Hand-over after visiting a linen service that runs its own folding robots in hotels. They own the fleet, mend it with their own fitters and want 1,500 units a year.

They need a white six-axis collaborative arm, with a cloth gripper and a camera, for the side of their lifting column.

**Work**
- 5 kg at the tool face, tool included. Reach at least 550 mm from the shoulder axis.
- Every joint at least 150°/s. The arm turns at least 150° each way at its mount, the tool 300° each way.
- Repeats within ±0.1 mm.
- Gripper: takes at least 200 mm of hem at once, opens 60 mm, pinches with 15 N.
- Staff work beside it without a fence.

**Fitting in**
- The upright slide has four M6 threads on a 95 mm circle, at 45°. Our mounting may be 160 mm wide and 145 mm high, leads apart. Column covers stand 65 mm proud of the slide, and the arm's foot must clear them.
- Tools they already own need six M4 threads on a 49 mm circle and a 28 mm centring recess.
- Their depth camera is 90 x 25 x 25 mm, with two M3 threads 45 mm apart.
- Complete with mounting, gripper and camera: under 10 kg.
- 24 V from a battery, 150 W on average. The trolley has no room for a control cabinet.

**Safety and surroundings**
- If power fails at rest, the arm holds its load in any position and the tool sinks no more than 25 mm.
- Their stop button has two contacts. Either one alone must cut the drives within a second.
- Lint, damp and splashes: the arm itself to IP54. No joint or tool leads hanging along it, where cloth catches.

**Repairs and price**
- A fitter changes one faulty joint on site, without soldering.
- Mid-priced: cost matters, but a stopped robot costs them more.

# The design

**A first axis that lies level**

The slide is upright, so the arm leaves it sideways and its first axis is level. J1 therefore carries weight, just like the shoulder. I choose 256 mm from shoulder to elbow, 210 mm to the wrist bend and 144 mm to the tool face, which gives 610 mm of reach. The payload alone puts 5 x 9.81 x 0.61 = 30 Nm on J1 or J2. With the links I estimate 45 Nm. J3 sees about 24 Nm, and J4 and J5 about 9 Nm. J6 sees 5 Nm if the load's centre is 100 mm off its axis.

Repeatability picks the gear. A planetary gear with 3 arc minutes of backlash would let the tool move 0.53 mm at 610 mm, so I take strain wave gears, which have next to none. They also leave the middle open for wires.

One joint size throughout would be simplest to stock. But the large size's gear and motor parts weigh 552 g, against 335 g and 175 g for a medium and a small one. Using it everywhere adds 1.35 kg and takes the product past 10 kg. So there are three sizes: large at J1 and J2, medium at J3, small at J4 to J6.

For continuous torque I allow 16 kPa of shear at the rotor's surface. A rotor of 40 x 20 mm gives 0.80 Nm. Through 101 turns per joint turn, at 75% efficiency, that is 61 Nm. The medium rotor, 37 x 14 mm, would give only 36 Nm on the same gear, too little for J2.

| | J1, J2 | J3 | J4, J5 |
|---|---|---|---|
| Needed | 45 Nm | 24 Nm | 9 Nm |
| Motor through gear | 61 Nm | 29 Nm | 11 Nm |
| Gear, rated / peak | 60 / 107 Nm | 30 / 56 Nm | 10 / 30 Nm |
| Friction of output screws (estimate) | 138 Nm | 79 Nm | 30 Nm |
| Output bearing, static tilting (estimate) | 325 Nm | 224 Nm | 107 Nm |

J6 has the small joint too. At 3,100 rpm the motors give 184°/s at J1 and J2 and 230°/s at the others; I rate them at 180 and 225°/s.

**Holding the load without power**

A friction brake needs a strong coil to hold it open, which drains the battery all day. Instead, a small solenoid holds a pin clear of a four-toothed star on the motor shaft, with 0.4 W. Without power a spring throws the pin in. A rigid stop could overload the gear, so the star is clamped between bronze faces by a disc spring and can slip. At J1 and J2 the spring's 265 N, in the middle of its setting, would let it slip at 90 Nm, which gear friction could raise to 120 Nm in a stop, over the gear's 107 Nm peak. I therefore set them to 107 x 0.75 = 80 Nm, with the spring eased to 236 N: 2 x 0.12 x 236 N x 14 mm = 0.79 Nm at the star. J3 slips at 42 Nm and the small joints at 18 Nm, each 1.75 times its load or more. A ring nut sets the slip on the bench, because friction varies.

**Wires that turn with the joints**

Leads outside the arm would catch cloth, so each output disc has a stem that runs back through the motor shaft. It has one bore for the power pair and one for the data pair. Each joint has its own drive board at the rear, so only these four wires pass from joint to joint. Slip rings would allow endless turning, which nobody asks for.

J6 is the hard one, with 360° each way. A small mast in the wrist's neck holds both pairs, about 85 mm from the grip in the output. That makes 4,250° per metre, against an estimated 4,400 that the wire bears.

**Links, seams and the base**

Bar or tube with clamps would leave ledges for lint, and milling hollow, curved necks from solid wastes most of the block. At 1,500 a year I can pay for dies, so the base and six link pieces are gravity die cast in A356 over sand cores, then milled at the seats and painted white. Each link piece is either a head that holds a joint or a root that is screwed to one. The upper arm is a root and a head, joined by a turned 6061 sleeve with sixteen M2.5 screws and adhesive.

The joints' radial screws lie under black silicone bands, axial ones under moulded ABS caps with O-rings. A rubber lip closes each of the six turning seams.

With no cabinet allowed, the controller goes into the base: two 66 mm boards on the bottom plate, under J1. A stopping arm feeds energy back, and a charging battery may not take it, so a resistor on that plate burns it. The two stop contacts act on a transistor switch and a relay in series.

To clear the column's covers, two 8 mm plates stand on four 60 mm posts. Plates and posts weigh about 0.7 kg; a solid block of that size would weigh 3.3 kg. A sheet cover closes the box, and the three leads pass through it to the column.

**A gripper that stays parallel**

Jaws on a rail would need a long drive for 60 mm of opening. Two pairs of equal 40 mm levers keep the bars parallel, and a 17 mm crank arm turns 14.9 mm of servo stroke into 69.5 mm of opening. With the bars shut, 100 N at the rod gives 100 x 15.3 / (2 x 33.4) = 23 N at each bar, before friction. The bars are 220 mm long. The camera sits on a milled bracket beside the tool flange and looks along the tool.

**Building and mending**

Each joint is built and tested on the bench. Then the arm grows outward from the base: joint, link, next joint, with the wires threaded through as it goes. Bands and caps follow, then gripper and camera. Each joint's wires are soldered to its own board and plug into the next, so a joint is exchanged whole. Four M6 screws beside the foot release the arm with its front plate.

**Against the brief**

- Payload 5 kg: torque met at every joint by the sums above, with least to spare at J4 and J5, 10 Nm against 9 Nm. Whether the motors stay cool enough at it in their closed joints is to be tested. In the small joints the friction of the output screws only equals the gear's 30 Nm peak, so that is to be tested, and so are the castings. In the upper arm's 5.5 mm web I estimate about 120 MPa in motion, over the 80 MPa alternating fatigue limit I assume. At peak torque it is about 160 MPa, with 250 MPa at two hole edges, over the assumed yield of 185 MPa. So strength is missed there. The web must be thicker; by how much, with the wires' slot through it, has to be worked out.
- Reach: met, 610 mm against 550 mm. Speed: the slowest joint does 180°/s against 150°/s. The cap for staff may hold J1 and J2 under 150°/s when the arm is stretched, as that swings the bars at 2.0 m/s; to be tested.
- Turning: met at the mount, 178° against 150°. The tool's joint is laid out for 360° against 300°, but that isn't proven. The wire at J6 has little margin, 4,250° against an estimated 4,400° per metre, so its life in twisting is to be tested. The camera's outside lead must follow the tool round too; the slack for that has to be worked out. At the ends of J2, J3 and J5 the painted necks would pass about 1 mm apart, or less with casting errors. A finger could be crushed there, so the controller keeps 25 mm between them.
- Repeatability: to be tested.
- Gripper: met for 220 mm of hem against 200 mm, and 69.5 mm of opening against 60 mm; the pinch, 23 N before friction against 15 N, is to be tested.
- Work beside staff: contact is sensed from motor current; contact forces are to be tested. The gripper's bars, 610 + 144 = 754 mm out, can reach 2.4 m/s from J1 or J2 alone, and 5.5 m/s from J2, J3 and J5 together. Staff may be near at any time, so the controller always caps that at what those tests allow.
- Mounting: met. The box is 140 mm wide and 128 mm high over screw heads and cable bushes, within 160 x 145 mm, and the foot stands 76 mm out, past the covers' 65 mm.
- Tool face and camera: met, with six M4 threads on a 49 mm circle, a 28 mm recess, and two M3 screws 45 mm apart for the camera.
- Mass: met, 8.8 kg against 10 kg, partly estimated.
- Supply: 24 V met; the 150 W average is to be tested.
- Power failure: holding met, sinking missed. A tooth can travel at most a quarter turn to its pin, so the tool face sinks up to 9.5 + 6.9 + 2.8 = 19 mm before any slip. The gripper's bars, 144 mm further out, can sink 27 mm or more, over the 25 mm allowed. The stars need more teeth, the pins must fall faster, and each drive board must brake its falling motor even without supply; how has to be worked out and tested. Six teeth alone give 27 x 4/6 = 18 mm, but against the gear's 107 Nm a full load slips on by about 45 / (107 - 45) = 0.7 of its fall, to 31 mm, and at full speed their gaps can pass in 1.7 ms, while a pin now takes up to 3 ms. In a braked stop gear friction may raise the 80 Nm at J1 and J2 to the gear's 107 Nm peak, and J3 likewise; to be tested.
- Stop contacts: the circuit is laid out to cut 0.4 s after either opens; to be tested.
- IP54: to be tested. An open network socket would be the weak point, so the network has a sealed push-pull socket and plug.
- No hanging leads: met for the joints, missed for the gripper. Its lead runs inside as far as the flange, then bows out to the gripper in an open 115 mm loop that cloth could catch, so it needs a guard or a closer path. Missed for the camera, whose USB lead has no way through the arm and must run outside. Would the buyer accept this one lead there, with slack at the joints that cloth could catch? The tails of the three cable ties round the necks could catch cloth too, so they are cut off flush.
- Joint exchange: met except at J2, whose wires are taped inside the bonded upper arm. J2 is best changed together with that arm. In-line plugs under its front cap must let it out alone; their room and their hold have to be worked out.
- Price: not costed.

The model that follows doesn't have the thicker web, the changes to stars, pins and drive boards, the in-line plugs at J2, or the guard or closer path for the gripper's lead. These, the open tests, the slack for the camera's lead and the buyer's answer on that lead hold up its release.

design.py (build123d, millimetres) builds the pieces and their assembly, and ends with product, the parts list, where each made piece names the folder of its shop programs. Its other words: bodies: what moves as one, the first standing still; joins: how the copies of a body hold; joints: a tree, each at 0 in the pose drawn; stops: copies that meet at the end of a range; loops: pins that close a linkage; couples: gears, screws, belts and cables; order: each copy with the way it comes from, and how far; show: about six seconds of the product at work; stands: false if it is held, hung or bolted down; mounted: what a wall, door or bench holds; yearly: how many are made in a year; spec: the ratings, loads, sizes and flows of such a product; drives: what moves each axis; tools: tool points with their payload; harnesses: wires and cables with their ends, holds and runs, cut to length. Part 1 of 4:

FILE: design.py
"""Six-axis 5 kg collaborative arm with the controller in its base, on the carriage of a lifting column, with gripper and camera."""

import math
from dataclasses import dataclass
from functools import cache

from build123d import *


# ---------------------------------------------------------------- axes
BASE_HEIGHT = 326
BASE_TO_J2, J2_TO_J3, J3_TO_J5, J5_TO_FLANGE = 240.5, 256, 210, 144
J1_SEAM, ARM_SEAM, J4_SEAM, J6_SEAM = 138, 149, 129, 114  # from the foot, J2, J3 and J5
POSE = {1: 0, 2: 33.5, 3: -92, 4: 0, 5: -31, 6: 4}  # from the stretched arm
TRAVEL = {1: 178, 2: 130, 3: 135, 4: 178, 5: 128, 6: 360}  # each way; the controller stops J2, J3 and J5 earlier, with 25 mm between the necks
SPEED = {1: 180, 2: 180, 3: 225, 4: 225, 5: 225, 6: 225}
GAP = 0.6  # between two links that turn
FIT = 0.04  # play of a spigot in its H7 seat
PRESS = 0.02  # interference of a press fit
BEARING_FIT = 0.01  # the same in the inner ring of a thin ball bearing
SLIP = 0.02  # play of a ring, pilot or dowel that slides home by hand
END_FLOAT = 0.3  # beside a bearing that does not locate its shaft
LEAD = 0.4  # lead-in chamfer

# ---------------------------------------------------------------- metric screws: cap screws 12.9, others 10.9, all with thread locker
PITCH = {2: 0.4, 2.5: 0.45, 3: 0.5, 4: 0.7, 5: 0.8, 6: 1}
FINE_PITCH = {8: 0.75, 9: 0.5, 10: 0.75, 12: 1}  # sockets and buttons
THREAD_DEPTH, BOARD_THREAD = {2: 5, 2.5: 5, 3: 7, 4: 6.5, 6: 14}, 4.2  # of blind threads
CLEAR = {2: 2.2, 2.5: 2.7, 3: 3.2, 4: 4.3, 5: 5.5, 6: 6.6}
HEAD = {2: 3.8, 2.5: 4.5, 3: 5.5, 4: 7, 5: 8.5, 6: 10}  # ISO 4762
KEY = {2: 1.5, 2.5: 2, 3: 2.5, 4: 3, 5: 4, 6: 5}
CONE_HEAD = 2.24  # ISO 10642 head, in thread diameters
SUNK = 0.2  # a countersunk head lies this far under the face


# ---------------------------------------------------------------- banded seams
@dataclass(frozen=True)
class Seam:
    """Two tube ends that meet, each with a row of radial screws under a black band."""

    outer: float
    bore: float
    pitch: float  # between the two rows
    band: float  # width
    screw: float
    screw_length: float
    count: int
    phases: tuple  # of the row in an output disc and of the other one, in steps of their circle
    wall: float  # of the cast necks that end in it


BASE_SEAM = Seam(outer=84, bore=78, pitch=14.5, band=7.5, screw=3, screw_length=8, count=8, phases=(0.25, 0.5), wall=5.5)
UPPER_SEAM = Seam(outer=70, bore=64, pitch=13.5, band=6.5, screw=2.5, screw_length=6, count=8, phases=(0.5, 0.5), wall=5.5)
WRIST_SEAM = Seam(outer=58, bore=53, pitch=12, band=5.5, screw=2, screw_length=5, count=12, phases=(0.5, 0.5), wall=4.5)
GROOVE_DEPTH, BAND_THICKNESS, BAND_STRETCH = 0.7, 1.4, 0.8  # a band is drawn at its free bore, that much under its groove
SEAL_REBATE = (1.2, 1.5)  # at a turning seam, in the link that holds the module: width and depth
SEAL_LIP = (1.6, 0.25)  # its tip from the seat, and how far the turning link presses it back


# ---------------------------------------------------------------- joint modules
BEARING_WIDTH = 4  # series 6700, sealed
END_TURNS = 2.5  # winding beyond the stator's stack
LEAD_CLEAR = 2.5  # the motor leads leave it this far outside the rotor, at least
SHIELD_THICKNESS, BOARD_THICKNESS = 0.5, 1.6
REAR_SPIGOT, REAR_PLAY, REAR_SCREW_AT = 6, 0.08, 2.7
REAR_SCREW_ANGLES, SMALL_SCREW_ANGLES = (30, 150, 270), (20, 140, 260)  # they miss the solenoid's screws
BOARD_SCREW_ANGLES, BOARD_LUG = (0, 120, 240), (4.5, 2.5)  # width and height of the lugs under the drive board
LEAD_ANGLE, BRAKE_ANGLE = 180, 60  # motor leads and solenoid, round the axis
CORD, CORD_GROOVE = 0.8, (1.1, 0.6)  # O-rings on both sides of the gear; width and depth of their face grooves
DIAPHRAGM, HAT_RELIEF, CORD_LAND = 0.2, 0.5, 0.5  # the flexspline's diaphragm warps 0.16 each way; its room in the housing; the land inside the O-ring
GEAR_SEAL = (0.8, 0.6, 0.3)  # lip seal of the output bearing: thickness, depth of its recess, and how far the rigid ring spreads its lip
DOWEL_FLOAT = 0.2  # along the radius, each way, in the slots that a dowel enters
KEY_SIZE, KEY_LENGTH, KEY_DEPTH = 2, 8, 1.2  # DIN 6885
PILOT_LIP, PILOT_EDGE = (1, 1.5), 0.3  # wall and length of the mount ring's two lips; their lead-in
STAR_LIFT, STAR_THICKNESS, STAR_TEETH, STAR_TOOTH, STAR_RING = 1.5, 1.5, 4, 4, 3.2  # width of a tooth, and of the ring under the teeth
FRICTION_WIDTH, HUB_FLANGE, FRICTION_WASHER = 2.8, 1.2, 0.5  # the bronze on both sides of the star
SPRING_PRELOAD = 0.25  # of the brake's disc spring, in the middle of its setting
NUT_THICKNESS, NUT_WIDTH, NUT_PITCH, NUT_HOLES = 2, 3.5, 0.5, (4, 1.5)  # the ring nut that sets it; number and diameter of the holes for its pin spanner
SOLENOID_HEIGHT, SOLENOID_CORNER, SOLENOID_PLAY, EAR_THICKNESS = 10, 2, 0.25, 1  # play: in its pocket
BRAKE_PIN, PLUNGER, PIN_ROOM = 2.5, 4.5, (0.5, 0.3)  # diameters; room of the pulled pin over the teeth, and of the fallen one over their roots
COIL_NOTCH = (BRAKE_ANGLE, 23.5, 4)  # the way of the coil's lead through the large board: angle, radius, width
MAGNET_THICKNESS, SENSOR_ROOM = 1.7, 2.3  # the pins of the headers stand 1.8 out of the board
MAGNET_HUB = (1.7, 0.8)  # of the motor's ring: length on the shaft, and thickness of its web
POLE, ENCODER_TRACK = 1.28, 2  # length of a pole; width of the master track, and of the nonius track inside it
READ_HEAD_ANGLE, READ_HEAD_GAP = 20, 0.4
HEAT_PAD, HEAT_PAD_RADIUS, HEAT_PAD_ANGLES = (4, 12, 3), 24.2, (150, 210)  # between the bridge's copper and the rear housing
TIE_FOOT, TIE_ARM, TIE_POST, TIE_AT = (4.2, 1.8), (10.5, 1.6), (2.4, 5.2), 5  # diameter or reach, and height; the tie over the board
MAST, MAST_FOOT, MAST_NECK, MAST_TIE = (5, 26, 1.5), (3, 5.7), (3, 3), 23  # width, height, sheet; behind and before its screw; width and length; height of its ties
BUS_BORE, STEM_WEB, WIRE_EDGE = 2.8, 0.9, 0.3  # the stem's smaller bore, the wall between the two, and the chamfer of their mouths
LINER_WALL, LINER_PROUD, LINER_SQUEEZE = 0.25, 1, 0.1
GRIP_THICKNESS, BUS_BUNDLE, TOOL_BUNDLE = 2, 1.6, 1.5  # the thin power pair through J6 only feeds the tool
# On the drive boards (x, y, turn): power and bus in, power and bus out, brake
LARGE_PORTS = {"J1": (17.5, -14, 0), "J2": (9, -20.5, 0), "J3": (0, 19, 0), "J4": (0, -19, 0), "J6": (8, 15, 0)}
SMALL_PORTS = {"J1": (9.5, -9.5, 90), "J2": (6.5, -15, 0), "J3": (0, 15.5, 0), "J4": (0, -15.5, 0), "J6": (9.8, 16.5, 150)}
HEADER_PEGS = (1.7, 2.5, 7.2)  # Nano-Fit header: hole, pitch, distance from the pins


@dataclass(frozen=True)
class Solenoid:
    """Holds the pin of a brake clear of its star."""

    name: str
    length: float
    width: float
    ears: tuple  # width, distance from the front, distance between the screws
    guide: float  # length, round the pin
    stroke: float
    plunger: float  # length
    lead: float  # where it leaves, from the front
    watts: float  # without end
    newtons: float  # across the stroke, on 24 V
    grams: tuple  # body and pin


LONG_SOLENOID = Solenoid("Brake", length=11, width=11, ears=(4.4, 5.5, 15.6), guide=2, stroke=2, plunger=5, lead=7.5, watts=1, newtons=1.1, grams=(7, 0.8))
SHORT_SOLENOID = Solenoid(  # it lies within the motor's can, so that J5 passes the forearm's ledge
    "Small brake", length=7, width=10, ears=(4, 2, 14.2), guide=1.5, stroke=1.5, plunger=3, lead=5.5, watts=0.7, newtons=1, grams=(4, 0.5))


@dataclass(eq=False)
class Module:
    """One size of joint. Its z runs from the face of the output disc back to the drive board."""

    name: str
    seam: Seam  # where the module lies in a tube; None if it only sits in a barrel
    seat: float  # diameter in the link
    screw: float
    count: int  # screws in each circle
    frame: int  # size of the strain wave gear
    ratio: int
    torque: tuple  # rated and peak, N m
    teeth_d: float
    ring_d: float  # rigid ring, round its threads
    rollers: tuple  # diameter, pitch circle
    out_circle: float
    gear_circle: float
    lengths: tuple  # output disc, rigid ring, mount ring, flexspline's brim, housing's floor, housing's flange
    screw_lengths: tuple  # disc, gear, link, barrel
    dowel: tuple  # diameter, length, depth in the rigid ring and in the mount ring
    dowel_angle: float  # a spigot centres each face, and one dowel clocks it
    motor: tuple  # diameter, stack, rotor diameter, N m
    shaft: tuple  # diameter, its bearings' outside, their number
    stem: tuple  # the same
    power_bore: float
    grip: tuple  # diameter of the wire grip, and of the power pair in it
    seal_width: float
    board: tuple  # diameter, centre hole, screw circle
    pole_pairs: tuple  # of the output ring and of the motor ring
    spring: tuple  # of the brake: sheet, fitted height, newtons
    solenoid: Solenoid
    magnet_seat: float  # on the shaft's end; the brake's nut passes over it

    def __post_init__(self):
        self.disc, ring, mount, brim, floor, flange = self.lengths
        self.motor_d, self.stack, self.rotor_d, _ = self.motor
        self.shaft_d, self.stem_d, self.can_d = self.shaft[0], self.stem[0], self.motor_d + 4
        self.spigot_d, self.chamber_d = self.motor_d + 0.8, self.board[0] - 10
        self.lip_d = self.teeth_d - 6  # the disc's pilot in the rigid ring
        self.disc_cord_d, self.brim_cord_d = self.teeth_d - 0.2, self.gear_circle - CLEAR[self.screw] - 3
        self.diaphragm_d = self.brim_cord_d - CORD_GROOVE[0] - 2 * CORD_LAND  # the flexspline is clamped outside it only
        self.gear_seal_d = self.gear_circle + self.screw + 1
        self.pilot_d = self.seat - 2 * PILOT_LIP[0]  # centres output bearing, flexspline and motor on each other
        self.bores = {"power": ((STEM_WEB + BUS_BORE) / 2, self.power_bore), "bus": (-(STEM_WEB + self.power_bore) / 2, BUS_BORE)}  # y, diameter
        self.output_track, self.motor_track = (round(pairs * POLE / math.pi - ENCODER_TRACK / 2, 1) for pairs in self.pole_pairs)  # radius between a ring's tracks
        self.small = self.name == "Small"
        self.lead_radius, self.lead_pitch, self.lead_slot = (16.5, 2.2, 3.5) if self.small else (21.5, 3, 4.5)
        self.lead_exit = max(self.lead_radius, self.rotor_d / 2 + LEAD_CLEAR)  # from the winding, through shield and rear housing
        self.ports = {**(SMALL_PORTS if self.small else LARGE_PORTS), "J5": (-self.lead_radius, 0, 90)}
        self.mount_bore = self.gear_circle - 2 * self.screw - 4
        self.root_d, self.friction_d = self.shaft_d + 2 * STAR_RING, self.shaft_d + 2 * FRICTION_WIDTH
        self.solenoid_at = self.root_d / 2 + PIN_ROOM[1] + self.solenoid.stroke
        self.star_d = 2 * (self.solenoid_at - PIN_ROOM[0])
        self.window = self.solenoid.ears[2] + self.solenoid.ears[0] + 1  # for the solenoid, in the rear housing's wall
        self.notched = self.solenoid_at + self.solenoid.length > self.spigot_d / 2  # the solenoid reaches into the main housing's rim
        self.flat = self.shaft_d / 2 - 0.2 * (self.shaft_d - self.stem[1])  # from the axis; it drives the wave generator
        self.ring_end = self.disc + ring
        self.mount_end = self.ring_end + mount
        self.housing_face = self.mount_end + brim
        self.floor, self.flange_end = self.housing_face + floor, self.housing_face + flange
        self.hub_start, self.hub_d = self.floor - BEARING_WIDTH - 1 - self.seal_width, self.shaft[1] + 5
        self.stack_start = self.floor + END_TURNS + 0.5
        self.stack_end = self.stack_start + self.stack
        self.shield_at = self.stack_end + END_TURNS + 1
        self.rear_start = self.shield_at + SHIELD_THICKNESS
        self.chamber = self.rear_start + BEARING_WIDTH + 1
        self.star_at = self.chamber + STAR_LIFT
        self.spring_at = self.star_at + STAR_THICKNESS + FRICTION_WASHER
        self.nut_at = self.spring_at + self.spring[1]
        self.shaft_start, self.shaft_end = self.disc + 1.8, self.chamber + 8.5
        self.stem_end = self.shaft_end + 0.5 + MAGNET_THICKNESS
        self.board_at = self.stem_end + SENSOR_ROOM
        self.board_top = self.board_at + BOARD_THICKNESS
        self.seam_at = (self.disc + self.seam.pitch) / 2 if self.seam else None


LARGE = Module(
    "Large", BASE_SEAM, seat=78, screw=3, count=8, frame=20, ratio=100, torque=(60, 107), teeth_d=51, ring_d=64, rollers=(2, 62.5), out_circle=57.5, gear_circle=70.5,
    lengths=(7, 8.5, 6, 1.5, 3, 6.5), screw_lengths=(8, 16, 12, 10), dowel=(3, 14, 3.8, 2.8), dowel_angle=259,
    motor=(60, 20, 40, 0.8), shaft=(25, 32, 6705), stem=(15, 21, 6702),
    power_bore=5.8, grip=(18, 3.4), seal_width=4, board=(54, 15, 49), pole_pairs=(28, 42), spring=(0.6, 0.95, 265), solenoid=LONG_SOLENOID, magnet_seat=24)
MEDIUM = Module(
    "Medium", None, seat=66, screw=2.5, count=8, frame=17, ratio=80, torque=(30, 56), teeth_d=43, ring_d=54, rollers=(2, 52), out_circle=49, gear_circle=59.5,
    lengths=(6, 8, 5.5, 1.2, 2.5, 5.5), screw_lengths=(6, 14, 8, 8), dowel=(2.5, 12, 2.8, 2.5), dowel_angle=259,
    motor=(50, 14, 37, 0.5), shaft=(20, 27, 6704), stem=(10, 15, 6700),
    power_bore=4.6, grip=(14, 2.7), seal_width=4, board=(54, 15, 49), pole_pairs=(28, 42), spring=(0.5, 0.85, 210), solenoid=LONG_SOLENOID, magnet_seat=19)
SMALL = Module(
    "Small", WRIST_SEAM, seat=53, screw=2, count=6, frame=14, ratio=80, torque=(10, 30), teeth_d=35.5, ring_d=43.5, rollers=(1.5, 41.5), out_circle=40, gear_circle=47.5,
    lengths=(5, 7.3, 5, 1, 2.5, 5), screw_lengths=(5, 14, 8, 8), dowel=(2 + PRESS, 10, 2.3, 2), dowel_angle=262,  # an oversize pin, for a hole of 2 H7
    motor=(38, 12, 24, 0.2), shaft=(17, 23, 6703), stem=(10, 15, 6700),
    power_bore=4.6, grip=(14, 2.3), seal_width=3, board=(42, 10, 37), pole_pairs=(20, 33), spring=(0.4, 0.55, 95), solenoid=SHORT_SOLENOID, magnet_seat=16.4)
MODULES = {1: LARGE, 2: LARGE, 3: MEDIUM, 4: SMALL, 5: SMALL, 6: SMALL}


# ---------------------------------------------------------------- hinges and cast links
WALL = 3
CAP_WALL, CAP_SKIRT, CAP_PLAY, CAP_CORNER = 1.8, 2, 0.15, 0.5
HOOK_WIDTH, HOOK_AT, HOOK_BARB, HOOK_RAMPS = (11, 9), 14, 0.7, (0.5, 1.7)  # of the rear caps: root and tip; holding ramp and lead-in
HOOK_GROOVE, HOOK_EDGE, PRY_NOTCH = (2, 0.7), 13.65, (6, 1.2, 0.8)  # the holding ramps bear on the groove's edge
CAP_CORD, CAP_GLAND, GLAND_EDGE = 1, (0.65, 1.4), 0.3  # O-ring on each cap's skirt; width and depth of its rebate in the rim, and the lead-in
CAP_KEY, CAP_KEY_SPAN = (4, 0.6), (1.5, 3.5)  # diameter of the keyway in a head's mouth, and its depth in the wall; the key lies under the O-ring
WIRE_SLOT = 11  # width of the way from a front cap into the neck


@dataclass(frozen=True)
class Hinge:
    """The barrel of J2, J3 or J5. Distances count from the plane of the arm."""

    module: Module
    diameter: float
    front: float  # rim under the front cap
    seam: float  # on the front side
    rear: float  # rim under the rear cap
    disc_face: float  # on the front side
    web: float  # thickness that the output disc is screwed to
    ledge: float  # thickness that the module is screwed to
    cap: tuple  # diameter, crown, screw circle, angle of its screws from the link
    rear_crown: float
    shoulder: float  # length over which the barrel rounds off to the front cap


SHOULDER_HINGE = Hinge(LARGE, 84, front=42, seam=13, rear=47, disc_face=30, web=5.5, ledge=4.5, cap=(72, 6, 61, -45), rear_crown=15, shoulder=15)
ELBOW_HINGE = Hinge(MEDIUM, 72, front=38, seam=12, rear=44, disc_face=27, web=3.5, ledge=3.5, cap=(62, 5, 52, 45), rear_crown=11, shoulder=14)
WRIST_HINGE = Hinge(SMALL, 58, front=31, seam=8, rear=37, disc_face=22, web=3.5, ledge=4, cap=(51, 4.5, 41, 60), rear_crown=18, shoulder=10)
HINGES = {2: SHOULDER_HINGE, 3: ELBOW_HINGE, 5: WRIST_HINGE}


@dataclass(eq=False)
class Link:
    """A casting: part of a barrel about z, and a neck along x that flows into a tube. A head holds a module; a root is screwed to its output."""

    hinge: Hinge
    head: bool
    tube: Seam
    length: float  # to the tube's end
    seat_depth: float  # of the tube's bore
    spread: float  # half the angle over which the neck blends into the barrel
    rows: tuple  # x, half width, top, bottom, z of the widest line, fullness above and below it (2: an ellipse)

    def __post_init__(self):
        h = self.hinge
        self.radius, self.module = h.diameter / 2, h.module
        self.bottom, self.top = (GAP / 2 - h.seam, h.rear) if self.head else (GAP / 2 + h.seam, h.front)
        self.rim_radius, self.shoulder = (self.radius - 1, 6) if self.head else (h.cap[0] / 2 + 0.5, h.shoulder)
        self.ledge_start = self.module.flange_end - h.disc_face if self.head else h.disc_face
        self.ledge_end = self.ledge_start + (h.ledge if self.head else h.web)
        self.ledge_bore = self.module.can_d + 0.6 if self.head else self.module.out_circle - 4 * self.module.screw
        self.mouth = h.diameter - 2 * WALL if self.head else h.cap[0] - 3
        self.screw_circle = self.module.gear_circle if self.head else self.module.out_circle
        self.dowel_angle = self.module.dowel_angle if self.head else 180 - self.module.dowel_angle
        self.tube_sealed = not self.head and self.tube is not UPPER_SEAM  # its tube holds a module
        self.screw_phase = self.tube.phases[0 if self.head else 1]
        self.row_at = self.length + (0 if self.tube is UPPER_SEAM else GAP / 2) - self.tube.pitch / 2
        self.groove_start = self.row_at - self.tube.band / 2


SLEEVE_LENGTH, SLEEVE_BORE = 22, 55  # joins the halves of the upper arm
SHOULDER = Link(SHOULDER_HINGE, True, BASE_SEAM, BASE_TO_J2 - J1_SEAM - GAP / 2, LARGE.seam_at - GAP / 2, 56, (
    (48, 28, 43, -13, 22, 2.7, 1.6), (62, 32.5, 42, -26, 13, 2.3, 1.8), (77, 39, 42, -39, 6, 2, 1.9), (89, 42, 42, -42, 0, 2, 2)))
ARM_ROOT = Link(SHOULDER_HINGE, False, UPPER_SEAM, ARM_SEAM, SLEEVE_LENGTH / 2, 60, (
    (49, 28, 38, 7, 25, 2.7, 1.9), (64, 30.5, 36, -13, 16, 2.3, 1.7), (81, 34, 35, -29, 7, 2.1, 1.8), (100, 35, 35, -35, 0, 2, 2)))
ARM_HEAD = Link(ELBOW_HINGE, True, UPPER_SEAM, J2_TO_J3 - ARM_SEAM, SLEEVE_LENGTH / 2, 66, (
    (45, 27, 39, -11, 21, 2.7, 1.5), (60, 27.5, 36.5, -20, 15, 2.3, 1.6), (76, 31, 35, -30, 5, 2, 1.9), (95, 35, 35, -35, 0, 2, 2)))
ELBOW = Link(ELBOW_HINGE, False, WRIST_SEAM, J4_SEAM - GAP / 2, SMALL.flange_end - SMALL.seam_at - GAP / 2, 64, (
    (47, 25, 33, 4, 21, 2.6, 1.8), (59, 27.5, 30.5, -13, 13, 2.3, 1.7), (71, 29, 29, -25, 4, 2, 1.9), (84, 29, 29, -29, 0, 2, 2)))
FOREARM = Link(WRIST_HINGE, True, WRIST_SEAM, J3_TO_J5 - J4_SEAM - GAP / 2, SMALL.seam_at - GAP / 2, 64, (
    (39, 20.5, 31.5, -9, 17, 2.6, 1.6), (51, 22, 29.5, -18, 11, 2.3, 1.7), (61, 27, 29, -26.5, 2, 2, 2), (70, 29, 29, -29, 0, 2, 2)))
WRIST = Link(WRIST_HINGE, False, WRIST_SEAM, J6_SEAM - GAP / 2, SMALL.flange_end - SMALL.seam_at - GAP / 2, 66, (
    (35, 21.5, 29.5, 3, 18, 2.6, 1.9), (43, 25.5, 29, -12, 10, 2.3, 1.8), (52, 28.5, 29, -25, 3, 2, 2), (64, 29, 29, -29, 0, 2, 2)))

NECK_TIES = ((SHOULDER, 18), (ELBOW, 7), (WRIST, 18))  # link, and guide curve on which the tie's head sits
TIE_WIDTH, TIE_THICKNESS = 2.5, 1

# ---------------------------------------------------------------- base: z along J1, x toward the sockets
FOOT_D, FOOT_HEIGHT = 107, 14
BASE_FLARE = ((51.5, 24), (47.5, 38), (44.3, 55), (42.7, 75), (42, 105))  # radius, height
FOOT_CIRCLE, FOOT_SCREW, FOOT_SEAT, SCALLOP = 95, 5, 10, 11
BOSS_FACE, BOSS_WIDTH, BOSS_TOP = 48, 54, 72  # the flat for the sockets
PANEL, PANEL_AT, PANEL_SCREWS = (49, 58, 2), 41, (43, 50)
PANEL_WINDOW, WINDOW_CORNER = (38, 48), 4.5
SUPPLY_AT, SIGNAL_AT, NETWORK_AT, SWITCH_AT = (-10, 8), (-10, -15), (9.5, 2), (9.5, 18)  # on the panel
AERIAL, AERIAL_HEIGHT, AERIAL_AT = (8, 14, 7), 8, (9.5, -16)  # thread, diameter, length behind its seat
PLUG_NOSE = 10  # how far a push-pull plug enters its socket
PLUG_THREAD, NETWORK_DEPTH, SWITCH_THREAD = 12, 14, 8
GRILLE_START, GRILLE_PITCH, GRILLE_SLOTS, GRILLE_WIDTH, GRILLE_FLOOR = 79, 4, 10, 2, 38.5
BOTTOM_D, BOTTOM_THICKNESS, BOTTOM_CIRCLE, FOOT_BORE = 86, 3, 78, 70
BASE_LENGTH = J1_SEAM - GAP / 2
BASE_ROW = J1_SEAM - BASE_SEAM.pitch / 2
BASE_GROOVE = BASE_ROW - BASE_SEAM.band / 2
BASE_SEAT_DEPTH = LARGE.flange_end - LARGE.seam_at - GAP / 2
STACK_D, STACK_CIRCLE, STACK_ANGLES, STANDOFFS, STUDS, POWER_FLAT = 66, 56, (75, 180, 285), (6, 15), (3, 6), 14  # controller
CONTROLLER_PORTS = {"J1": (27, -2, 90), "J2": (20.5, -15.5, 90), "J3": (24.5, 9.5, 90), "J4": (18.5, 21, 90), "U7": (-7.5, 18, 0)}
POWER_PORTS = {"J1": (7, 4, 180), "J2": (3, -18, 180), "J3": (9, 14, 90), "J4": (10.5, -5.5, 90), "J5": (-12.5, 22.5, 0), "J6": (8, 20.3, 0)}
RADIO_SOCKET = (6, 4.5, 3.3)  # the U.FL socket, from the middle of the radio module
RESISTOR, RESISTOR_SCREWS, RESISTOR_LEAD = (48, 36, 2), ((0, 10), (0, -10)), (16, 6, 2.5)  # braking resistor; radius, width and height of its lead block
CUT_OUT, CUT_OUT_AT = (5.4, 13.5, 2.4), (-19, 4)  # the thermal switch on it, and the end where its leads leave
STACK_NOTCH = (135, 30, 5)  # the way of their leads through both boards: angle, radius, width
CONTROLLER_AT = BOTTOM_THICKNESS + STANDOFFS[0]
POWER_AT = CONTROLLER_AT + BOARD_THICKNESS + STANDOFFS[1]

# ---------------------------------------------------------------- carriage, in the base's frame
# The column that carries the rear plate is left out
CARRIAGE, CARRIAGE_PLATE, CARRIAGE_CORNER = (116, 140), 8, 3
POST, POST_LENGTH, POST_SCREWS = 16, 60, 16
COVER_SHEET, COVER_BEND, COVER_PLAY = 1.5, 1.5, 0.3  # play: to each plate
POST_GRID = (CARRIAGE[0] - 2 * COVER_SHEET - POST, CARRIAGE[1] - 2 * COVER_SHEET - POST - 6)
VENT, VENT_PITCH, VENT_COUNT, VENT_AT = (17, 2.6), (20, 6.1), (3, 6), 31  # from the cover's rear edge
SIDE_NOTCH, TOP_NOTCH, TOP_WINDOW, TOP_WINDOW_AT = (70, 11), (98, 17), (68, 22), 43
PANE_LAP, PANE_THICKNESS = 4, 2  # under the top window
STAY_D, STAY_LENGTH = CARRIAGE[1] - POST_GRID[1] - 2 * COVER_SHEET, 13
GROMMETS, GROMMET_HOLE = ((-42, 13), (-25, 13), (-8, 13)), 10  # across, and from the rear edge

# ---------------------------------------------------------------- tool flange: z from the J6 seam, x toward the socket
FLANGE_LENGTH = J5_TO_FLANGE - J6_SEAM
FLANGE_BORE, FLANGE_LEDGE, FLANGE_WELL = 43, 23.5, (28, 1.5)
TOOL_CIRCLE, TOOL_SCREWS, TOOL_PILOT = 49, range(20, 360, 60), (28, 2)  # six M4, at angles that miss socket and buttons
TOOL_BOARD_D, TOOL_BOARD_CIRCLE, TOOL_BOARD_ANGLES = 39, 33, (120, 240)
TOOL_PORTS = {"J1": (-10.5, 4.5, 90), "J2": (-12, -4.5, 90), "J3": (9, 0, 90), "J4": (4, 11, 0), "J5": (4, -11, 180)}
BUTTON_AT, BUTTON_THREAD, BUTTON_BEZEL, BUTTON_TOP = 19.5, 10, 13, 3.2
BUTTON_ANGLES = (-60, 40)  # a fingertip of 20 reaches the second between plug and camera
SOCKET_AT, SOCKET_THREAD, SOCKET_COLLAR, SOCKET_SHELL = 15.5, 9, 10, 11  # size 0B with a protruding shell
SPOT_FACE = 28  # from the axis to the seats of buttons and socket
CAMERA, CAMERA_ANGLE, CAMERA_OFFSET, CAMERA_SCREWS = (90, 25, 25), 104, 43, 45
CAMERA_STEP = (8, 8)  # cut from the back of one end, for its USB plug: length and depth
BRACKET_AT, BRACKET_THICKNESS, BRACKET_SADDLE, BRACKET_SCREWS = 10.8, 7.2, 24, 12

# ---------------------------------------------------------------- gripper: z from the flange's face, x across the fingers
ADAPTER_THICKNESS, TONGUE, TONGUE_SCREWS = 7, (28, 22, 9), 16
TONGUE_FLATS = ((1, TONGUE[1] / 2), (-1, TONGUE[1] / 2 - 0.2))  # screwed to the case on one side, clear of the lid on the other
ADAPTER_COUNTERBORE = (7.4, 4.2)
CASE_WIDTH, CASE_DEPTH, CASE_PLATE, CASE_WALL = 41, 30, 4, 4
CASE_WAIST, CASE_OPEN, CASE_END, EAR = 59, 81, 101, 7.5
LID_SCREWS, GUIDE_SCREW = ((17.5, 56), (31, 78)), (6.5, 97)
GUIDE, GUIDE_AT = (18, 25), 87.5
OUTER_PIVOT, INNER_PIVOT = (39.5, 85), (29.5, 87)
LEVER, LEVER_WIDTH, LEVER_EYE, LEVER_THICKNESS, CRANK = 40, 6, 7, 3, 17
LEVER_SHUT, LEVER_DRAWN, LEVER_OPEN = -33.5, -31, 18.5  # degrees outward
PIVOT_PIN, YOKE_PIN, RUNNING, SLOT_PLAY = 4, 3, 0.03, 0.05
CROSS_PIN, CROSS_PIN_AT = 2.5, 17.5  # ties the two plates of a crank
LID_EDGE = 0.6
FINGER_WIDTH = CASE_DEPTH - 2 * (CASE_PLATE + LEVER_THICKNESS) - 0.4
YOKE, YOKE_SLOT = (35, 8), 10.5  # length and height; where its slots begin
SERVO, SERVO_AT, SERVO_SCREWS, SERVO_STROKE = (12, 21, 52), 17, (12, 40), 16
BAR, BAR_AT, BAR_SCREWS, BAR_COUNTERBORE = (7, 220, 15), 129, 8, (5, 3)
HEEL = 3
CASE_SOCKET_AT = 25


# ================================================================ shared features
UP = (Align.CENTER, Align.CENTER, Align.MIN)
DOWN = (Align.CENTER, Align.CENTER, Align.MAX)
FLIP = Rot(180, 0, 0)


def polar(radius, angle):
    return radius * math.cos(math.radians(angle)), radius * math.sin(math.radians(angle))


def angles(count, phase=0):
    return [(k + phase) * 360 / count for k in range(count)]


def bolt_circle(diameter, turns, z=0, down=False):
    """Places on a circle; their z points up, or down."""
    return [Pos(*polar(diameter / 2, a), z) * (FLIP if down else Location()) for a in turns]


def radial_row(diameter, turns, z):
    """Places round a cylinder; their z points outward."""
    return [Rot(0, 0, a) * Pos(diameter / 2, 0, z) * Rot(0, 90, 0) for a in turns]


def corners(width, height):
    return [(x * width / 2, y * height / 2) for x, y in ((1, 1), (-1, 1), (-1, -1), (1, -1))]


def broken(points):
    """An outline in which each corner given as (r, z, c) is chamfered by c."""
    out = []
    for k, p in enumerate(points):
        if len(p) == 2:
            out.append(p)
            continue
        for q in (points[k - 1], points[(k + 1) % len(points)]):
            share = p[2] / math.dist(p[:2], q[:2])
            out.append((p[0] + (q[0] - p[0]) * share, p[1] + (q[1] - p[1]) * share))
    return out


def turned(points):
    """A half section of (radius, z) points, revolved about z."""
    with BuildPart() as part:
        with BuildSketch(Plane.XZ):
            with BuildLine():
                Polyline(*broken(points), close=True)
            make_face()
        revolve(axis=Axis.Z)
    return part.part


def ring_section(bore, outer, start, end, edge=0):
    c = (edge,) if edge else ()
    return [(bore / 2, start, *(c if bore else ())), (outer / 2, start, *c), (outer / 2, end, *c), (bore / 2, end, *(c if bore else ()))]


def ring(bore, outer, start, end, edge=0):
    return turned(ring_section(bore, outer, start, end, edge))


@cache
def countersink(m, depth):
    """The room of a countersunk screw under a face at z = 0."""
    head, hole = CONE_HEAD * m / 2 + 0.1, CLEAR[m] / 2
    return turned([(0, 0.3), (head, 0.3), (head, 0.1 - SUNK), (hole, 0.1 - SUNK - head + hole), (hole, -depth), (0, -depth)]).rotate(Axis.Z, 35)


@cache
def tapped(m, depth):
    """A blind thread under a face at z = 0, with the core hole that runs on beyond it."""
    core, end = (m - PITCH[m]) / 2, depth + 2 * PITCH[m]
    return turned([(0, 1), (m / 2, 1), (m / 2, -depth), (core, -depth), (core, -end), (0, -end - 0.6 * core)])


def seam_screws(seam, z, phase):
    """The row of radial screws in a band's groove."""
    return radial_row(seam.outer - 2 * GROOVE_DEPTH, angles(seam.count, phase), z)


def tube_end(seam, groove_start, end):
    """The band's groove and the white land beyond it."""
    floor, land = seam.outer / 2 - GROOVE_DEPTH, groove_start + seam.band
    return turned([(0, groove_start - 1), (floor, groove_start - 1), (floor, land), (seam.outer / 2, land), (seam.outer / 2, end, 0.3), (0, end)])


def seat_mouth(radius, face, out, sealed):
    """From a seat to the face that looks along out: the lead-in, and the rebate of a seam seal."""
    width, depth = SEAL_REBATE
    floor = face - out * depth * sealed
    return [(radius, floor - out * LEAD), (radius + LEAD, floor), *[(radius + width, floor), (radius + width, face)] * sealed]


def tube_seat(seam, end, depth, sealed):
    """The H7 bore in a tube's end, its mouth and its shoulder."""
    r = seam.bore / 2
    return turned([(0, end - depth - 6), (r - 1.2, end - depth - 6), (r - 1.2, end - depth), (r, end - depth), *seat_mouth(r, end, 1, sealed), (0, end)])


def dowel_slot(m, circle, angle):
    """Close on the dowel's flanks and free along the radius, so that it cannot work against the spigot."""
    with BuildSketch() as slot:
        with Locations(polar(circle / 2, angle)):
            SlotCenterToCenter(2 * DOWEL_FLOAT, m.dowel[0] + SLIP, rotation=angle)
    return slot.sketch


def make_seam_seal(m):
    """Bonded into the link's face at z = 0. Its greased lip points outward and runs on the next link; it is drawn free"""
    seat, (width, depth), (tip, preload) = m.seat / 2, SEAL_REBATE, SEAL_LIP
    return turned([(seat + 0.1, -depth), (seat + width, -depth), (seat + width, 0), (seat + tip, GAP), (seat + tip, GAP + preload), (seat + 0.1, 0.2)])


# ================================================================ cast links
ALONG_NECK = Rot(0, 90, 0) * Rot(0, 0, 90)  # z along the neck, x across it
RAILS = 28  # guide curves round a neck


def oval(above, below):
    """Points of a unit section, fuller than a circle where the exponent is over 2."""
    for a in angles(RAILS, 0.5):
        y, z = polar(1, a - 90)
        n = above if z > 0 else below
        size = (abs(y) ** n + abs(z) ** n) ** (1 / n)
        yield y / size, z / size


def barrel_point(link, angle, z):
    """A point just under the barrel's skin."""
    drop, over = link.radius - link.rim_radius, max(z - link.top + link.shoulder, 0)
    arc = (link.shoulder**2 + drop**2) / (2 * drop)
    return Vector(*polar(link.radius - 0.15 - arc + math.sqrt(arc**2 - over**2), angle), z)


def guide_curve(points, start, steps):
    """Stations on a curve that leaves along start and passes through the points without overshooting."""
    runs = [b - a for a, b in zip(points, points[1:])]
    blend = lambda p, q: 2 * p * q / (p + q) if p * q > 0 else 0
    ways = [start, *(Vector(1, blend(a.Y / a.X, b.Y / b.X), blend(a.Z / a.X, b.Z / b.X)).normalized() for a, b in zip(runs, runs[1:])), Vector(1, 0, 0)]
    stations = []
    for a, run, p, q, count in zip(points, runs, ways, ways[1:], steps):
        for t in (k / count for k in range(count)):
            stations.append(a + run * (t * t * (3 - 2 * t)) + (p * (t * (1 - t) ** 2) + q * (t * t * (t - 1))) * run.length)
    return [*stations, points[-1]]


@cache
def neck_sections(link):
    """Rings of points from the blend on the barrel, through the link's rows, to the band's groove."""
    rows = [*link.rows, (link.groove_start, *link.rows[-1][1:])]
    shapes = [[Vector(x, y * half, mid + z * (top - mid if z > 0 else mid - bottom)) for y, z in oval(*full)] for x, half, top, bottom, mid, *full in rows]
    steps = [5, *(max(round((b[0] - a[0]) / 5), 1 + (b is not rows[-1])) for a, b in zip(rows, rows[1:]))]
    low, high = link.bottom + 0.5, link.top - (2 if link.head else 0.6)
    rails = []
    for k, (y, z) in enumerate(oval(3.2, 2.4 if link.head else 3)):
        foot, near = (barrel_point(link, link.spread * y * s, (low + high + (high - low) * z * s) / 2) for s in (1, 0.99))
        start = (near - foot).normalized() * (0.2 + 0.8 * y * y) + Vector(0.3 * (1 - y * y), 0, 0)
        rails.append(guide_curve([foot, *(shape[k] for shape in shapes)], start, steps))
    return list(zip(*rails))


def closed_curve(points):
    return Wire([Edge.make_spline(list(points), periodic=True, parameters=list(range(RAILS + 1)))])


def lofted(sections):
    """A solid through rings of points, closed toward the hinge's axis."""
    middle = sum(p.Z for p in sections[0]) / RAILS
    root = [Vector(2, 0.7 * p.Y, middle + 0.7 * (p.Z - middle)) for p in sections[0]]
    wires = [closed_curve(points) for points in (root, *sections)]
    skin = [*Shell.make_loft(wires[:2], ruled=True).faces(), *Shell.make_loft(wires[1:]).faces()]
    return Solid(Shell([Face(wires[0]), *skin, Face(wires[-1])]))


@cache
def neck(link):
    return lofted(neck_sections(link))


@cache
def neck_room(link):
    """The hollow of the neck: its sections, one wall further in. The wall thickens from the barrel toward the tube."""
    outer, inner = neck_sections(link), []
    end = link.length - link.seat_depth - 4
    for before, here, after in zip(outer, outer[1:], outer[2:]):
        wall = min(WALL + 0.35 * len(inner), link.tube.wall)
        if here[0].X < end - 3.5:
            inner.append([p - (here[(k + 1) % RAILS] - here[k - 1]).cross(after[k] - before[k]).normalized() * wall for k, p in enumerate(here)])
    radius = link.tube.outer / 2 - link.tube.wall
    return lofted([*inner, [Vector(end, y * radius, z * radius) for y, z in oval(2, 2)]])


def barrel(link):
    with BuildPart() as part:
        with BuildSketch(Plane.XZ):
            with BuildLine():
                Polyline((link.rim_radius, link.top), (0, link.top), (0, link.bottom), (link.radius, link.bottom), (link.radius, link.top - link.shoulder))
                TangentArc((link.radius, link.top - link.shoulder), (link.rim_radius, link.top), tangent=(0, 1))
            make_face()
        revolve(axis=Axis.Z)
    return part.part.rotate(Axis.Z, 170)


@cache
def link_skin(link):
    with BuildPart() as part:
        add(barrel(link))
        add(neck(link))
    return part.part


def barrel_bore(link):
    """Half section of what is bored out of the barrel: the seat, and the mouth for the cap."""
    seat, mouth = link.module.seat / 2, link.mouth / 2
    if link.head:
        entry = seat_mouth(seat, link.bottom, -1, sealed=True)[::-1]
        (width, depth), edge = HOOK_GROOVE, link.top - HOOK_EDGE
        catch = [(mouth, edge - width), (mouth + depth, edge - width), (mouth + depth, edge), (mouth, edge)]
    else:
        pilot = link.ledge_start - link.module.disc
        entry, catch = [(seat + LEAD, link.bottom), (seat + LEAD, pilot - LEAD), (seat, pilot)], []
    step = [] if seat == mouth else [(seat, link.ledge_start + 1), (mouth, link.ledge_start + 1)]
    wall, floor = mouth + CAP_GLAND[0], link.top - CAP_GLAND[1]
    gland = [(mouth, floor), (wall, floor), (wall, link.top - GLAND_EDGE), (wall + GLAND_EDGE, link.top)]
    return [(0, link.bottom), *entry, *step, *catch, *gland, (0, link.top)]


def ledge(link):
    """The ring that the module is screwed to: the ledge of a head, or the web of a root, which also carries its rim."""
    m, inner, outer = link.module, link.ledge_bore / 2, link.radius - 1.5
    back = [(outer, link.ledge_end)] if link.head else [(outer, link.ledge_end), (link.mouth / 2 + 0.5, link.top - 2), (link.mouth / 2, link.top - 2), (link.mouth / 2, link.ledge_end)]
    with BuildPart() as part:
        add(turned([(inner, link.ledge_start), (outer, link.ledge_start), *back, (inner, link.ledge_end)]).rotate(Axis.Z, 170))
        with Locations(bolt_circle(link.screw_circle, angles(m.count, 0.5), link.ledge_start)):
            Cylinder(CLEAR[m.screw] / 2, link.ledge_end - link.ledge_start, align=UP, mode=Mode.SUBTRACT)
        extrude(Pos(0, 0, link.ledge_start) * dowel_slot(m, link.screw_circle, link.dowel_angle), amount=link.ledge_end - link.ledge_start, mode=Mode.SUBTRACT)
        if not link.head:
            add(wire_slot(link), mode=Mode.SUBTRACT)
            with Locations(cap_screws(link.hinge, link.ledge_start)):  # M2
                Cylinder(1, link.hinge.web, align=UP, mode=Mode.SUBTRACT)
    return part.part


def wire_slot(link):
    """The cored way through a root's web into its neck."""
    floor, roof = link.ledge_start - 3, link.top - 5.5 + (link is WRIST)
    with BuildPart() as part:
        with BuildSketch(Plane.YZ):
            with Locations((0, (floor + roof) / 2)):
                RectangleRounded(WIRE_SLOT, roof - floor, 1.5)
        extrude(amount=link.radius + 0.5)
    return part.part


@cache
def make_link(link):
    with BuildPart() as part:
        add(link_skin(link))
        with Locations(ALONG_NECK):
            add(tube_end(link.tube, link.groove_start, link.length))
            add(tube_seat(link.tube, link.length, link.seat_depth, link.tube_sealed), mode=Mode.SUBTRACT)
        with Locations([ALONG_NECK * p for p in seam_screws(link.tube, link.row_at, link.screw_phase)]):
            add(countersink(link.tube.screw, WALL), mode=Mode.SUBTRACT)
        add(neck_room(link), mode=Mode.SUBTRACT)
        add(turned(barrel_bore(link)).rotate(Axis.Z, 170), mode=Mode.SUBTRACT)
        if link.head:
            with Locations(cap_key(link.hinge, link.top)):
                Cylinder(CAP_KEY[0] / 2, CAP_KEY_SPAN[1] + 0.5, align=DOWN, mode=Mode.SUBTRACT)
        else:
            add(wire_slot(link), mode=Mode.SUBTRACT)
        add(ledge(link))
    return part.part


def cap_key(hinge, z):
    """Opposite the neck: it keeps the hooks of the rear cap away from the neck's opening."""
    return Pos(WALL - hinge.diameter / 2 + CAP_KEY[0] / 2 - CAP_KEY[1], 0, z)


def cap_screws(hinge, z):
    return bolt_circle(hinge.cap[2], (hinge.cap[3], hinge.cap[3] + 180), z)


def make_arm_sleeve():
    with BuildPart() as part:
        add(ring(SLEEVE_BORE, UPPER_SEAM.bore - FIT, 0, SLEEVE_LENGTH, LEAD))
        with Locations(sleeve_threads()):
            Cylinder(UPPER_SEAM.screw / 2, 12, mode=Mode.SUBTRACT)
    return part.part


def sleeve_threads():
    return [p for way in (-1, 1) for p in radial_row(UPPER_SEAM.bore, angles(UPPER_SEAM.count, 0.5), (SLEEVE_LENGTH + way * UPPER_SEAM.pitch) / 2)]


def make_band(seam):
    bore = seam.outer - 2 * GROOVE_DEPTH - BAND_STRETCH
    return ring(bore, bore + 2 * BAND_THICKNESS, 0.1 - seam.band / 2, seam.band / 2 - 0.1)


def make_neck_tie(link, rail):
    """A cable tie round the waist of a neck, with its tail cut off flush."""
    before, waist, after = neck_sections(link)[4:7]
    along = [(b - a).normalized() for a, b in zip(before, after)]
    out = [(waist[(k + 1) % RAILS] - waist[k - 1]).cross(along[k]).normalized() for k in range(RAILS)]
    rims = [closed_curve([p + a * (side * TIE_WIDTH / 2) + n * (0.28 + lift) for p, a, n in zip(waist, along, out)])
            for side, lift in ((-1, 0), (1, 0), (1, TIE_THICKNESS), (-1, TIE_THICKNESS))]
    strap = Solid(Shell([Face.make_surface_from_curves(a.edge(), b.edge()) for a, b in zip(rims, rims[1:] + rims[:1])]))
    head = Plane(waist[rail] + out[rail] * 0.7, along[rail], out[rail])
    with BuildPart() as part:
        add(strap)
        with Locations(head):
            Box(4, 4.5, 4, align=UP)
    return part.part


# ================================================================ caps
DRAFT = math.tan(math.radians(1.5))

@cache
def make_front_cap(hinge):
    """A glossy dome on the rim at z = 0, with two screw wells that stand on the web."""
    radius, crown = hinge.cap[0] / 2, hinge.cap[1]
    skirt, foot = radius - 1.65, hinge.disc_face + hinge.web - hinge.front
    with BuildPart() as outside:
        with BuildSketch(Plane.XZ):
            with BuildLine():
                TangentArc((0, crown), (radius - 0.1, 0.9), tangent=(1, 0))
                Polyline((radius - 0.1, 0.9), (radius, 0), (radius, foot), (0, foot), (0, crown))
            make_face()
        revolve(axis=Axis.Z)
    with BuildPart() as part:
        with BuildSketch(Plane.XZ) as section:
            with BuildLine():
                TangentArc((0, crown - CAP_WALL), (skirt - 1.4, 0), tangent=(1, 0))
                Polyline((skirt - 1.4, 0), (skirt - 1.3, -CAP_SKIRT), (skirt - 0.05, -CAP_SKIRT), (skirt, 0), (radius + 1, 0), (radius + 1, crown + 1), (0, crown + 1), (0, crown - CAP_WALL))
            make_face()
            fillet(section.vertices().filter_by_position(Axis.X, skirt - 0.01, skirt + 0.01), CAP_CORNER)
        revolve(axis=Axis.Z)
        with Locations(cap_screws(hinge, foot)):
            Cone(3, 3 + DRAFT * (crown - foot), crown - foot, align=UP)
            add(turned([(0, 0), (1.15, 0), (1.2, 2), (2, 2), (2 + DRAFT * (crown - foot), crown - foot + 2), (0, crown - foot + 2)]), mode=Mode.SUBTRACT)
        add(outside.part, mode=Mode.INTERSECT)
    return part.part


def hook_outline(length):
    """A hook of a rear cap, seen from outside, down to that length."""
    root, tip = HOOK_WIDTH[0] / 2, (HOOK_WIDTH[0] + (HOOK_WIDTH[1] - HOOK_WIDTH[0]) * length / HOOK_AT) / 2
    with BuildSketch(Plane.XZ) as outline:
        Polygon((-root, 0), (-tip, -length), (tip, -length), (root, 0), align=None)
    return outline.sketch


@cache
def make_rear_cap(hinge):
    """A deeper cap over the drive board, keyed to the rim. Two hooks snap into the barrel, with about 10 N, and a blade in a notch lifts it"""
    radius, crown, skirt = hinge.diameter / 2 - 1.2, hinge.rear_crown, hinge.diameter / 2 - WALL - CAP_PLAY
    inner, corner, end = skirt - 1.4, crown - 2, HOOK_AT + HOOK_RAMPS[1]
    with BuildPart() as hooks:
        add(turned([(inner, -CAP_SKIRT), (skirt, -CAP_SKIRT), (skirt, HOOK_RAMPS[0] - HOOK_AT), (skirt + HOOK_BARB, -HOOK_AT), (skirt - 0.1, -end), (inner + 0.3, -end)]))
        extrude(hook_outline(end), amount=radius, both=True, mode=Mode.INTERSECT)
    with BuildPart() as key:
        with Locations(cap_key(hinge, -CAP_KEY_SPAN[0])):
            Cylinder(CAP_KEY[0] / 2 - CAP_PLAY, CAP_KEY_SPAN[1] - CAP_KEY_SPAN[0], rotation=(0, 0, 10), align=DOWN)
        Cylinder(inner + 0.3, CAP_KEY_SPAN[1], align=DOWN, mode=Mode.SUBTRACT)
    with BuildPart() as part:
        with BuildSketch(Plane.XZ) as section:
            with BuildLine():
                top = TangentArc((0, crown), (radius - corner, crown - 1), tangent=(1, 0))
                edge = TangentArc(top @ 1, (radius - 0.1, 1.6), tangent=top % 1)
                ceiling = TangentArc((0, crown - CAP_WALL), (radius - corner - 1, crown - 0.9 - CAP_WALL), tangent=(1, 0))
                cove = TangentArc(ceiling @ 1, (inner - 0.2, 3.2), tangent=ceiling % 1)
                Polyline(edge @ 1, (radius, 0), (skirt, 0), (skirt, -CAP_SKIRT), (inner, -CAP_SKIRT), cove @ 1)
                Line(top @ 0, ceiling @ 0)
            make_face()
            fillet(section.vertices().sort_by_distance((skirt, 0, 0))[0], CAP_CORNER)
        revolve(axis=Axis.Z)
        add(hooks.part)
        add(key.part)
        with Locations((0, radius), (0, -radius)):
            Box(PRY_NOTCH[0], 2 * PRY_NOTCH[1], PRY_NOTCH[2], align=UP, mode=Mode.SUBTRACT)
    return part.part


# ================================================================ base
PANEL_PLANE = Plane((BOSS_FACE, 0, PANEL_AT), (0, 1, 0), (1, 0, 0))


@cache
def base_skin():
    """The flared tube up to its band, with the boss for the sockets and four scallops for the foot screws."""
    radius = BASE_SEAM.outer / 2
    with BuildPart() as part:
        with BuildSketch(Plane.XZ.rotated((0, 0, 10))):
            with BuildLine():
                Polyline((radius, BASE_FLARE[-1][1]), (radius, BASE_GROOVE), (0, BASE_GROOVE), (0, 0), (FOOT_D / 2, 0), (FOOT_D / 2, FOOT_HEIGHT))
                Spline((FOOT_D / 2, FOOT_HEIGHT), *BASE_FLARE, tangents=((0, 1), (0, 1)))
            make_face()
        revolve(axis=Axis.Z)
        with BuildSketch(Plane.YZ.offset(25)) as boss:
            half = BOSS_WIDTH / 2
            Polygon((-half, 5), (half, 5), (half, BOSS_TOP - 0.5), (0, BOSS_TOP + 0.5), (-half, BOSS_TOP - 0.5), align=None)
            fillet(boss.vertices().filter_by_position(Axis.Y, BOSS_TOP - 1, BOSS_TOP), 3)
            Polygon((-half, 5), (0, 4), (half, 5), align=None)
        extrude(amount=BOSS_FACE - 25)
        with BuildSketch(Plane.YZ.offset(BOSS_FACE)):
            Polygon((-35, FOOT_SEAT - 0.5), (0, FOOT_SEAT + 1), (35, FOOT_SEAT - 0.5), (35, BOSS_TOP), (-35, BOSS_TOP), align=None)
        extrude(amount=10, mode=Mode.SUBTRACT)
        for x, y in corners(*[FOOT_CIRCLE / math.sqrt(2)] * 2):
            way = math.copysign(1, y)
            with BuildSketch(Plane.XY.offset(FOOT_SEAT)):  # open toward its die half
                with BuildLine():
                    side = SCALLOP / 2
                    ThreePointArc((x - side, y - way * 0.3), (x, y - way * side), (x + side, y - way * 0.3))
                    Polyline((x + side, y - way * 0.3), (x + side + 1, y + way * 18), (x - side - 1, y + way * 18), (x - side, y - way * 0.3))
                make_face()
            extrude(amount=BOSS_TOP - FOOT_SEAT + 30, dir=(x / 1900, y / 1900, 1), mode=Mode.SUBTRACT)
    return part.part


def base_room():
    """The cored hollow, flattened behind the grille."""
    radius, end = BASE_SEAM.bore / 2 - 1.2, BASE_LENGTH - BASE_SEAT_DEPTH
    with BuildPart() as part:
        add(turned([(0, 0), (FOOT_BORE / 2, 0), (FOOT_BORE / 2, 12), (radius, 16), (radius, end), (0, end)]))
        with BuildSketch(Plane.XZ):
            flat = GRILLE_FLOOR - WALL
            Polygon((radius + 1, BOSS_TOP - 4), (radius + 1, end), (flat, end), (flat, BOSS_TOP + 1), align=None)
        extrude(amount=radius, both=True, mode=Mode.SUBTRACT)
    return part.part


@cache
def make_base():
    with BuildPart() as part:
        add(base_skin())
        add(tube_end(BASE_SEAM, BASE_GROOVE, BASE_LENGTH))
        add(base_room(), mode=Mode.SUBTRACT)
        seat = BASE_SEAM.bore / 2
        add(turned([(0, BASE_LENGTH - BASE_SEAT_DEPTH), (seat, BASE_LENGTH - BASE_SEAT_DEPTH), *seat_mouth(seat, BASE_LENGTH, 1, sealed=True), (0, BASE_LENGTH)]), mode=Mode.SUBTRACT)
        Cylinder(BOTTOM_D / 2 + 0.2, BOTTOM_THICKNESS, align=UP, mode=Mode.SUBTRACT)
        with Locations(bolt_circle(BOTTOM_CIRCLE, angles(4), BOTTOM_THICKNESS, down=True)):
            add(tapped(3, THREAD_DEPTH[3]), mode=Mode.SUBTRACT)
        with Locations(bolt_circle(FOOT_CIRCLE, angles(4, 0.5))):
            Cylinder(CLEAR[FOOT_SCREW] / 2, FOOT_SEAT, align=UP, mode=Mode.SUBTRACT)
        with BuildSketch(PANEL_PLANE):
            RectangleRounded(*PANEL_WINDOW, WINDOW_CORNER)
        extrude(amount=-22, mode=Mode.SUBTRACT)
        with Locations([PANEL_PLANE.location * Pos(*p) for p in corners(*PANEL_SCREWS)]):
            add(tapped(2.5, THREAD_DEPTH[2.5]), mode=Mode.SUBTRACT)
        with Locations([(GRILLE_FLOOR + 5, 0, GRILLE_START + k * GRILLE_PITCH) for k in range(GRILLE_SLOTS)]):
            Box(10, BOSS_WIDTH, GRILLE_WIDTH, mode=Mode.SUBTRACT)
        with Locations(seam_screws(BASE_SEAM, BASE_ROW, BASE_SEAM.phases[1])):
            add(countersink(BASE_SEAM.screw, WALL), mode=Mode.SUBTRACT)
    return part.part


def make_bottom_plate():
    with BuildPart() as part:
        Cylinder(BOTTOM_D / 2, BOTTOM_THICKNESS, align=UP)
        with Locations(bolt_circle(BOTTOM_CIRCLE, angles(4), down=True)):
            add(countersink(3, BOTTOM_THICKNESS), mode=Mode.SUBTRACT)
        with Locations(*bolt_circle(STACK_CIRCLE, STACK_ANGLES), *RESISTOR_SCREWS):  # M3
            Hole(1.5)
    return part.part


LEAD_BLOCK = Rot(0, 0, STACK_NOTCH[0]) * Pos(RESISTOR_LEAD[0], 0, RESISTOR[2])


def make_braking_resistor():
    with BuildPart() as part:
        with BuildSketch():
            RectangleRounded(*RESISTOR[:2], 2)
            with Locations(RESISTOR_SCREWS):
                Circle(CLEAR[3] / 2, mode=Mode.SUBTRACT)
        extrude(amount=RESISTOR[2])
        with Locations(LEAD_BLOCK):
            Box(RESISTOR_LEAD[1], *RESISTOR_LEAD[1:], align=(Align.MAX, Align.CENTER, Align.MIN))
        with Locations((*CUT_OUT_AT, RESISTOR[2])):
            Box(*CUT_OUT, align=(Align.CENTER, Align.MAX, Align.MIN))
    return part.part


def make_connector_panel():
    with BuildPart() as part:
        with BuildSketch():
            RectangleRounded(*PANEL[:2], 3)
            with Locations(corners(*PANEL_SCREWS)):
                Circle(CLEAR[2.5] / 2, mode=Mode.SUBTRACT)
            with Locations(SUPPLY_AT, SIGNAL_AT, NETWORK_AT):
                Circle(PLUG_THREAD / 2 + 0.15, mode=Mode.SUBTRACT)
            with Locations(SWITCH_AT):
                Circle(SWITCH_THREAD / 2 + 0.15, mode=Mode.SUBTRACT)
            with Locations(AERIAL_AT):
                Circle(AERIAL[0] / 2 + 0.15, mode=Mode.SUBTRACT)
        extrude(amount=PANEL[2])
    return part.part


def round_board(diameter, bore, circle, turns, screw, flat, notch, pegs=()):
    with BuildPart() as part:
        with BuildSketch():
            Circle(diameter / 2)
            if bore:
                Circle(bore / 2, mode=Mode.SUBTRACT)
            if flat:
                with Locations((flat + diameter / 2, 0)):
                    Rectangle(diameter, diameter, mode=Mode.SUBTRACT)
            if notch:
                angle, radius, width = notch
                SlotCenterPoint(polar(diameter / 2, angle), polar(radius, angle), width, mode=Mode.SUBTRACT)
            with Locations([polar(circle / 2, a) for a in turns]):
                Circle(CLEAR[screw] / 2, mode=Mode.SUBTRACT)
            for peg in pegs:
                with Locations(peg):
                    Circle(HEADER_PEGS[0] / 2, mode=Mode.SUBTRACT)
        extrude(amount=BOARD_THICKNESS)
    return part.part


CONTROLLER_BOARD = (STACK_D, 0, STACK_CIRCLE, STACK_ANGLES, 3, None, STACK_NOTCH)
POWER_BOARD = (STACK_D, 0, STACK_CIRCLE, STACK_ANGLES, 3, POWER_FLAT, STACK_NOTCH)
TOOL_BOARD = (TOOL_BOARD_D, 0, TOOL_BOARD_CIRCLE, TOOL_BOARD_ANGLES, 2, None, None)


def drive_board_shape(m):
    return (*m.board, BOARD_SCREW_ANGLES, 2, None, None if m.small else COIL_NOTCH)


def make_controller_board():
    return round_board(*CONTROLLER_BOARD)


def make_power_board():
    return round_board(*POWER_BOARD)


def make_drive_board(m):
    x, y, _ = m.ports["J1"]
    pegs = [(x + k * HEADER_PEGS[1], y + HEADER_PEGS[2]) for k in range(2)] if m.small else []
    return round_board(*drive_board_shape(m), pegs)


def make_tool_board():
    return round_board(*TOOL_BOARD)


# ================================================================ joint modules: made pieces
def output_disc_section(m):
    rim, pilot, stem = (m.seat - FIT) / 2, (m.lip_d - SLIP) / 2, (m.stem_d - SLIP) / 2
    return [(0, 0), (rim, 0, LEAD), (rim, m.disc, LEAD), (pilot, m.disc), (pilot, m.disc + 0.6, 0.2), (stem + 0.8, m.disc + 0.6),
            (stem + 0.8, m.shaft_start - END_FLOAT), (stem, m.shaft_start - END_FLOAT), (stem, m.stem_end, 0.3), (0, m.stem_end)]


def radial_thread_depth(seam):
    return seam.screw_length - (seam.outer - seam.bore) / 2 + GROOVE_DEPTH + SUNK + 0.8


def output_dowel(m, z=0):
    return Pos(*polar(m.out_circle / 2, m.dowel_angle), z)


def gear_dowel(m, z=0):
    return Pos(*polar(m.gear_circle / 2, m.dowel_angle), z)


def seam_threads(m, row):
    """For the radial screws of a tube: row 0 lies in the output disc, row 1 in the mount ring."""
    return radial_row(m.seat, angles(m.seam.count, m.seam.phases[row]), m.disc / 2 + row * m.seam.pitch)


def make_output_disc(m):
    """The joint's output. Its stem runs back to the encoder, with one bore for power and one for signals."""
    with BuildPart() as part:
        add(turned(output_disc_section(m)))
        for y, bore in m.bores.values():
            with Locations((0, y, m.stem_end)):
                CounterSinkHole(bore / 2, bore / 2 + WIRE_EDGE, counter_sink_angle=90)
        Cylinder(m.grip[0] / 2, GRIP_THICKNESS, align=UP, mode=Mode.SUBTRACT)
        with Locations(bolt_circle(m.out_circle, angles(m.count), down=True)):
            CounterBoreHole(CLEAR[m.screw] / 2, HEAD[m.screw] / 2 + 0.2, m.screw + 0.3, m.disc)
        with Locations(bolt_circle(m.out_circle, angles(m.count, 0.5))):  # threads for a root's web
            Hole(m.screw / 2)
        with Locations(output_dowel(m)):
            Hole((m.dowel[0] - PRESS) / 2)
        if m.seam:
            with Locations(seam_threads(m, 0)):
                add(tapped(m.seam.screw, radial_thread_depth(m.seam)), mode=Mode.SUBTRACT)
    return part.part


def make_wire_grip(m, power_bundle=None):
    """A rubber disc, pressed into the output, that holds both pairs of wires where their twist ends."""
    with BuildPart() as part:
        Cylinder(m.grip[0] / 2 + 0.15, GRIP_THICKNESS, align=UP)
        for (y, _), bundle in zip(m.bores.values(), (power_bundle or m.grip[1], BUS_BUNDLE)):
            with Locations((0, y)):
                Hole(bundle / 2)
    return part.part
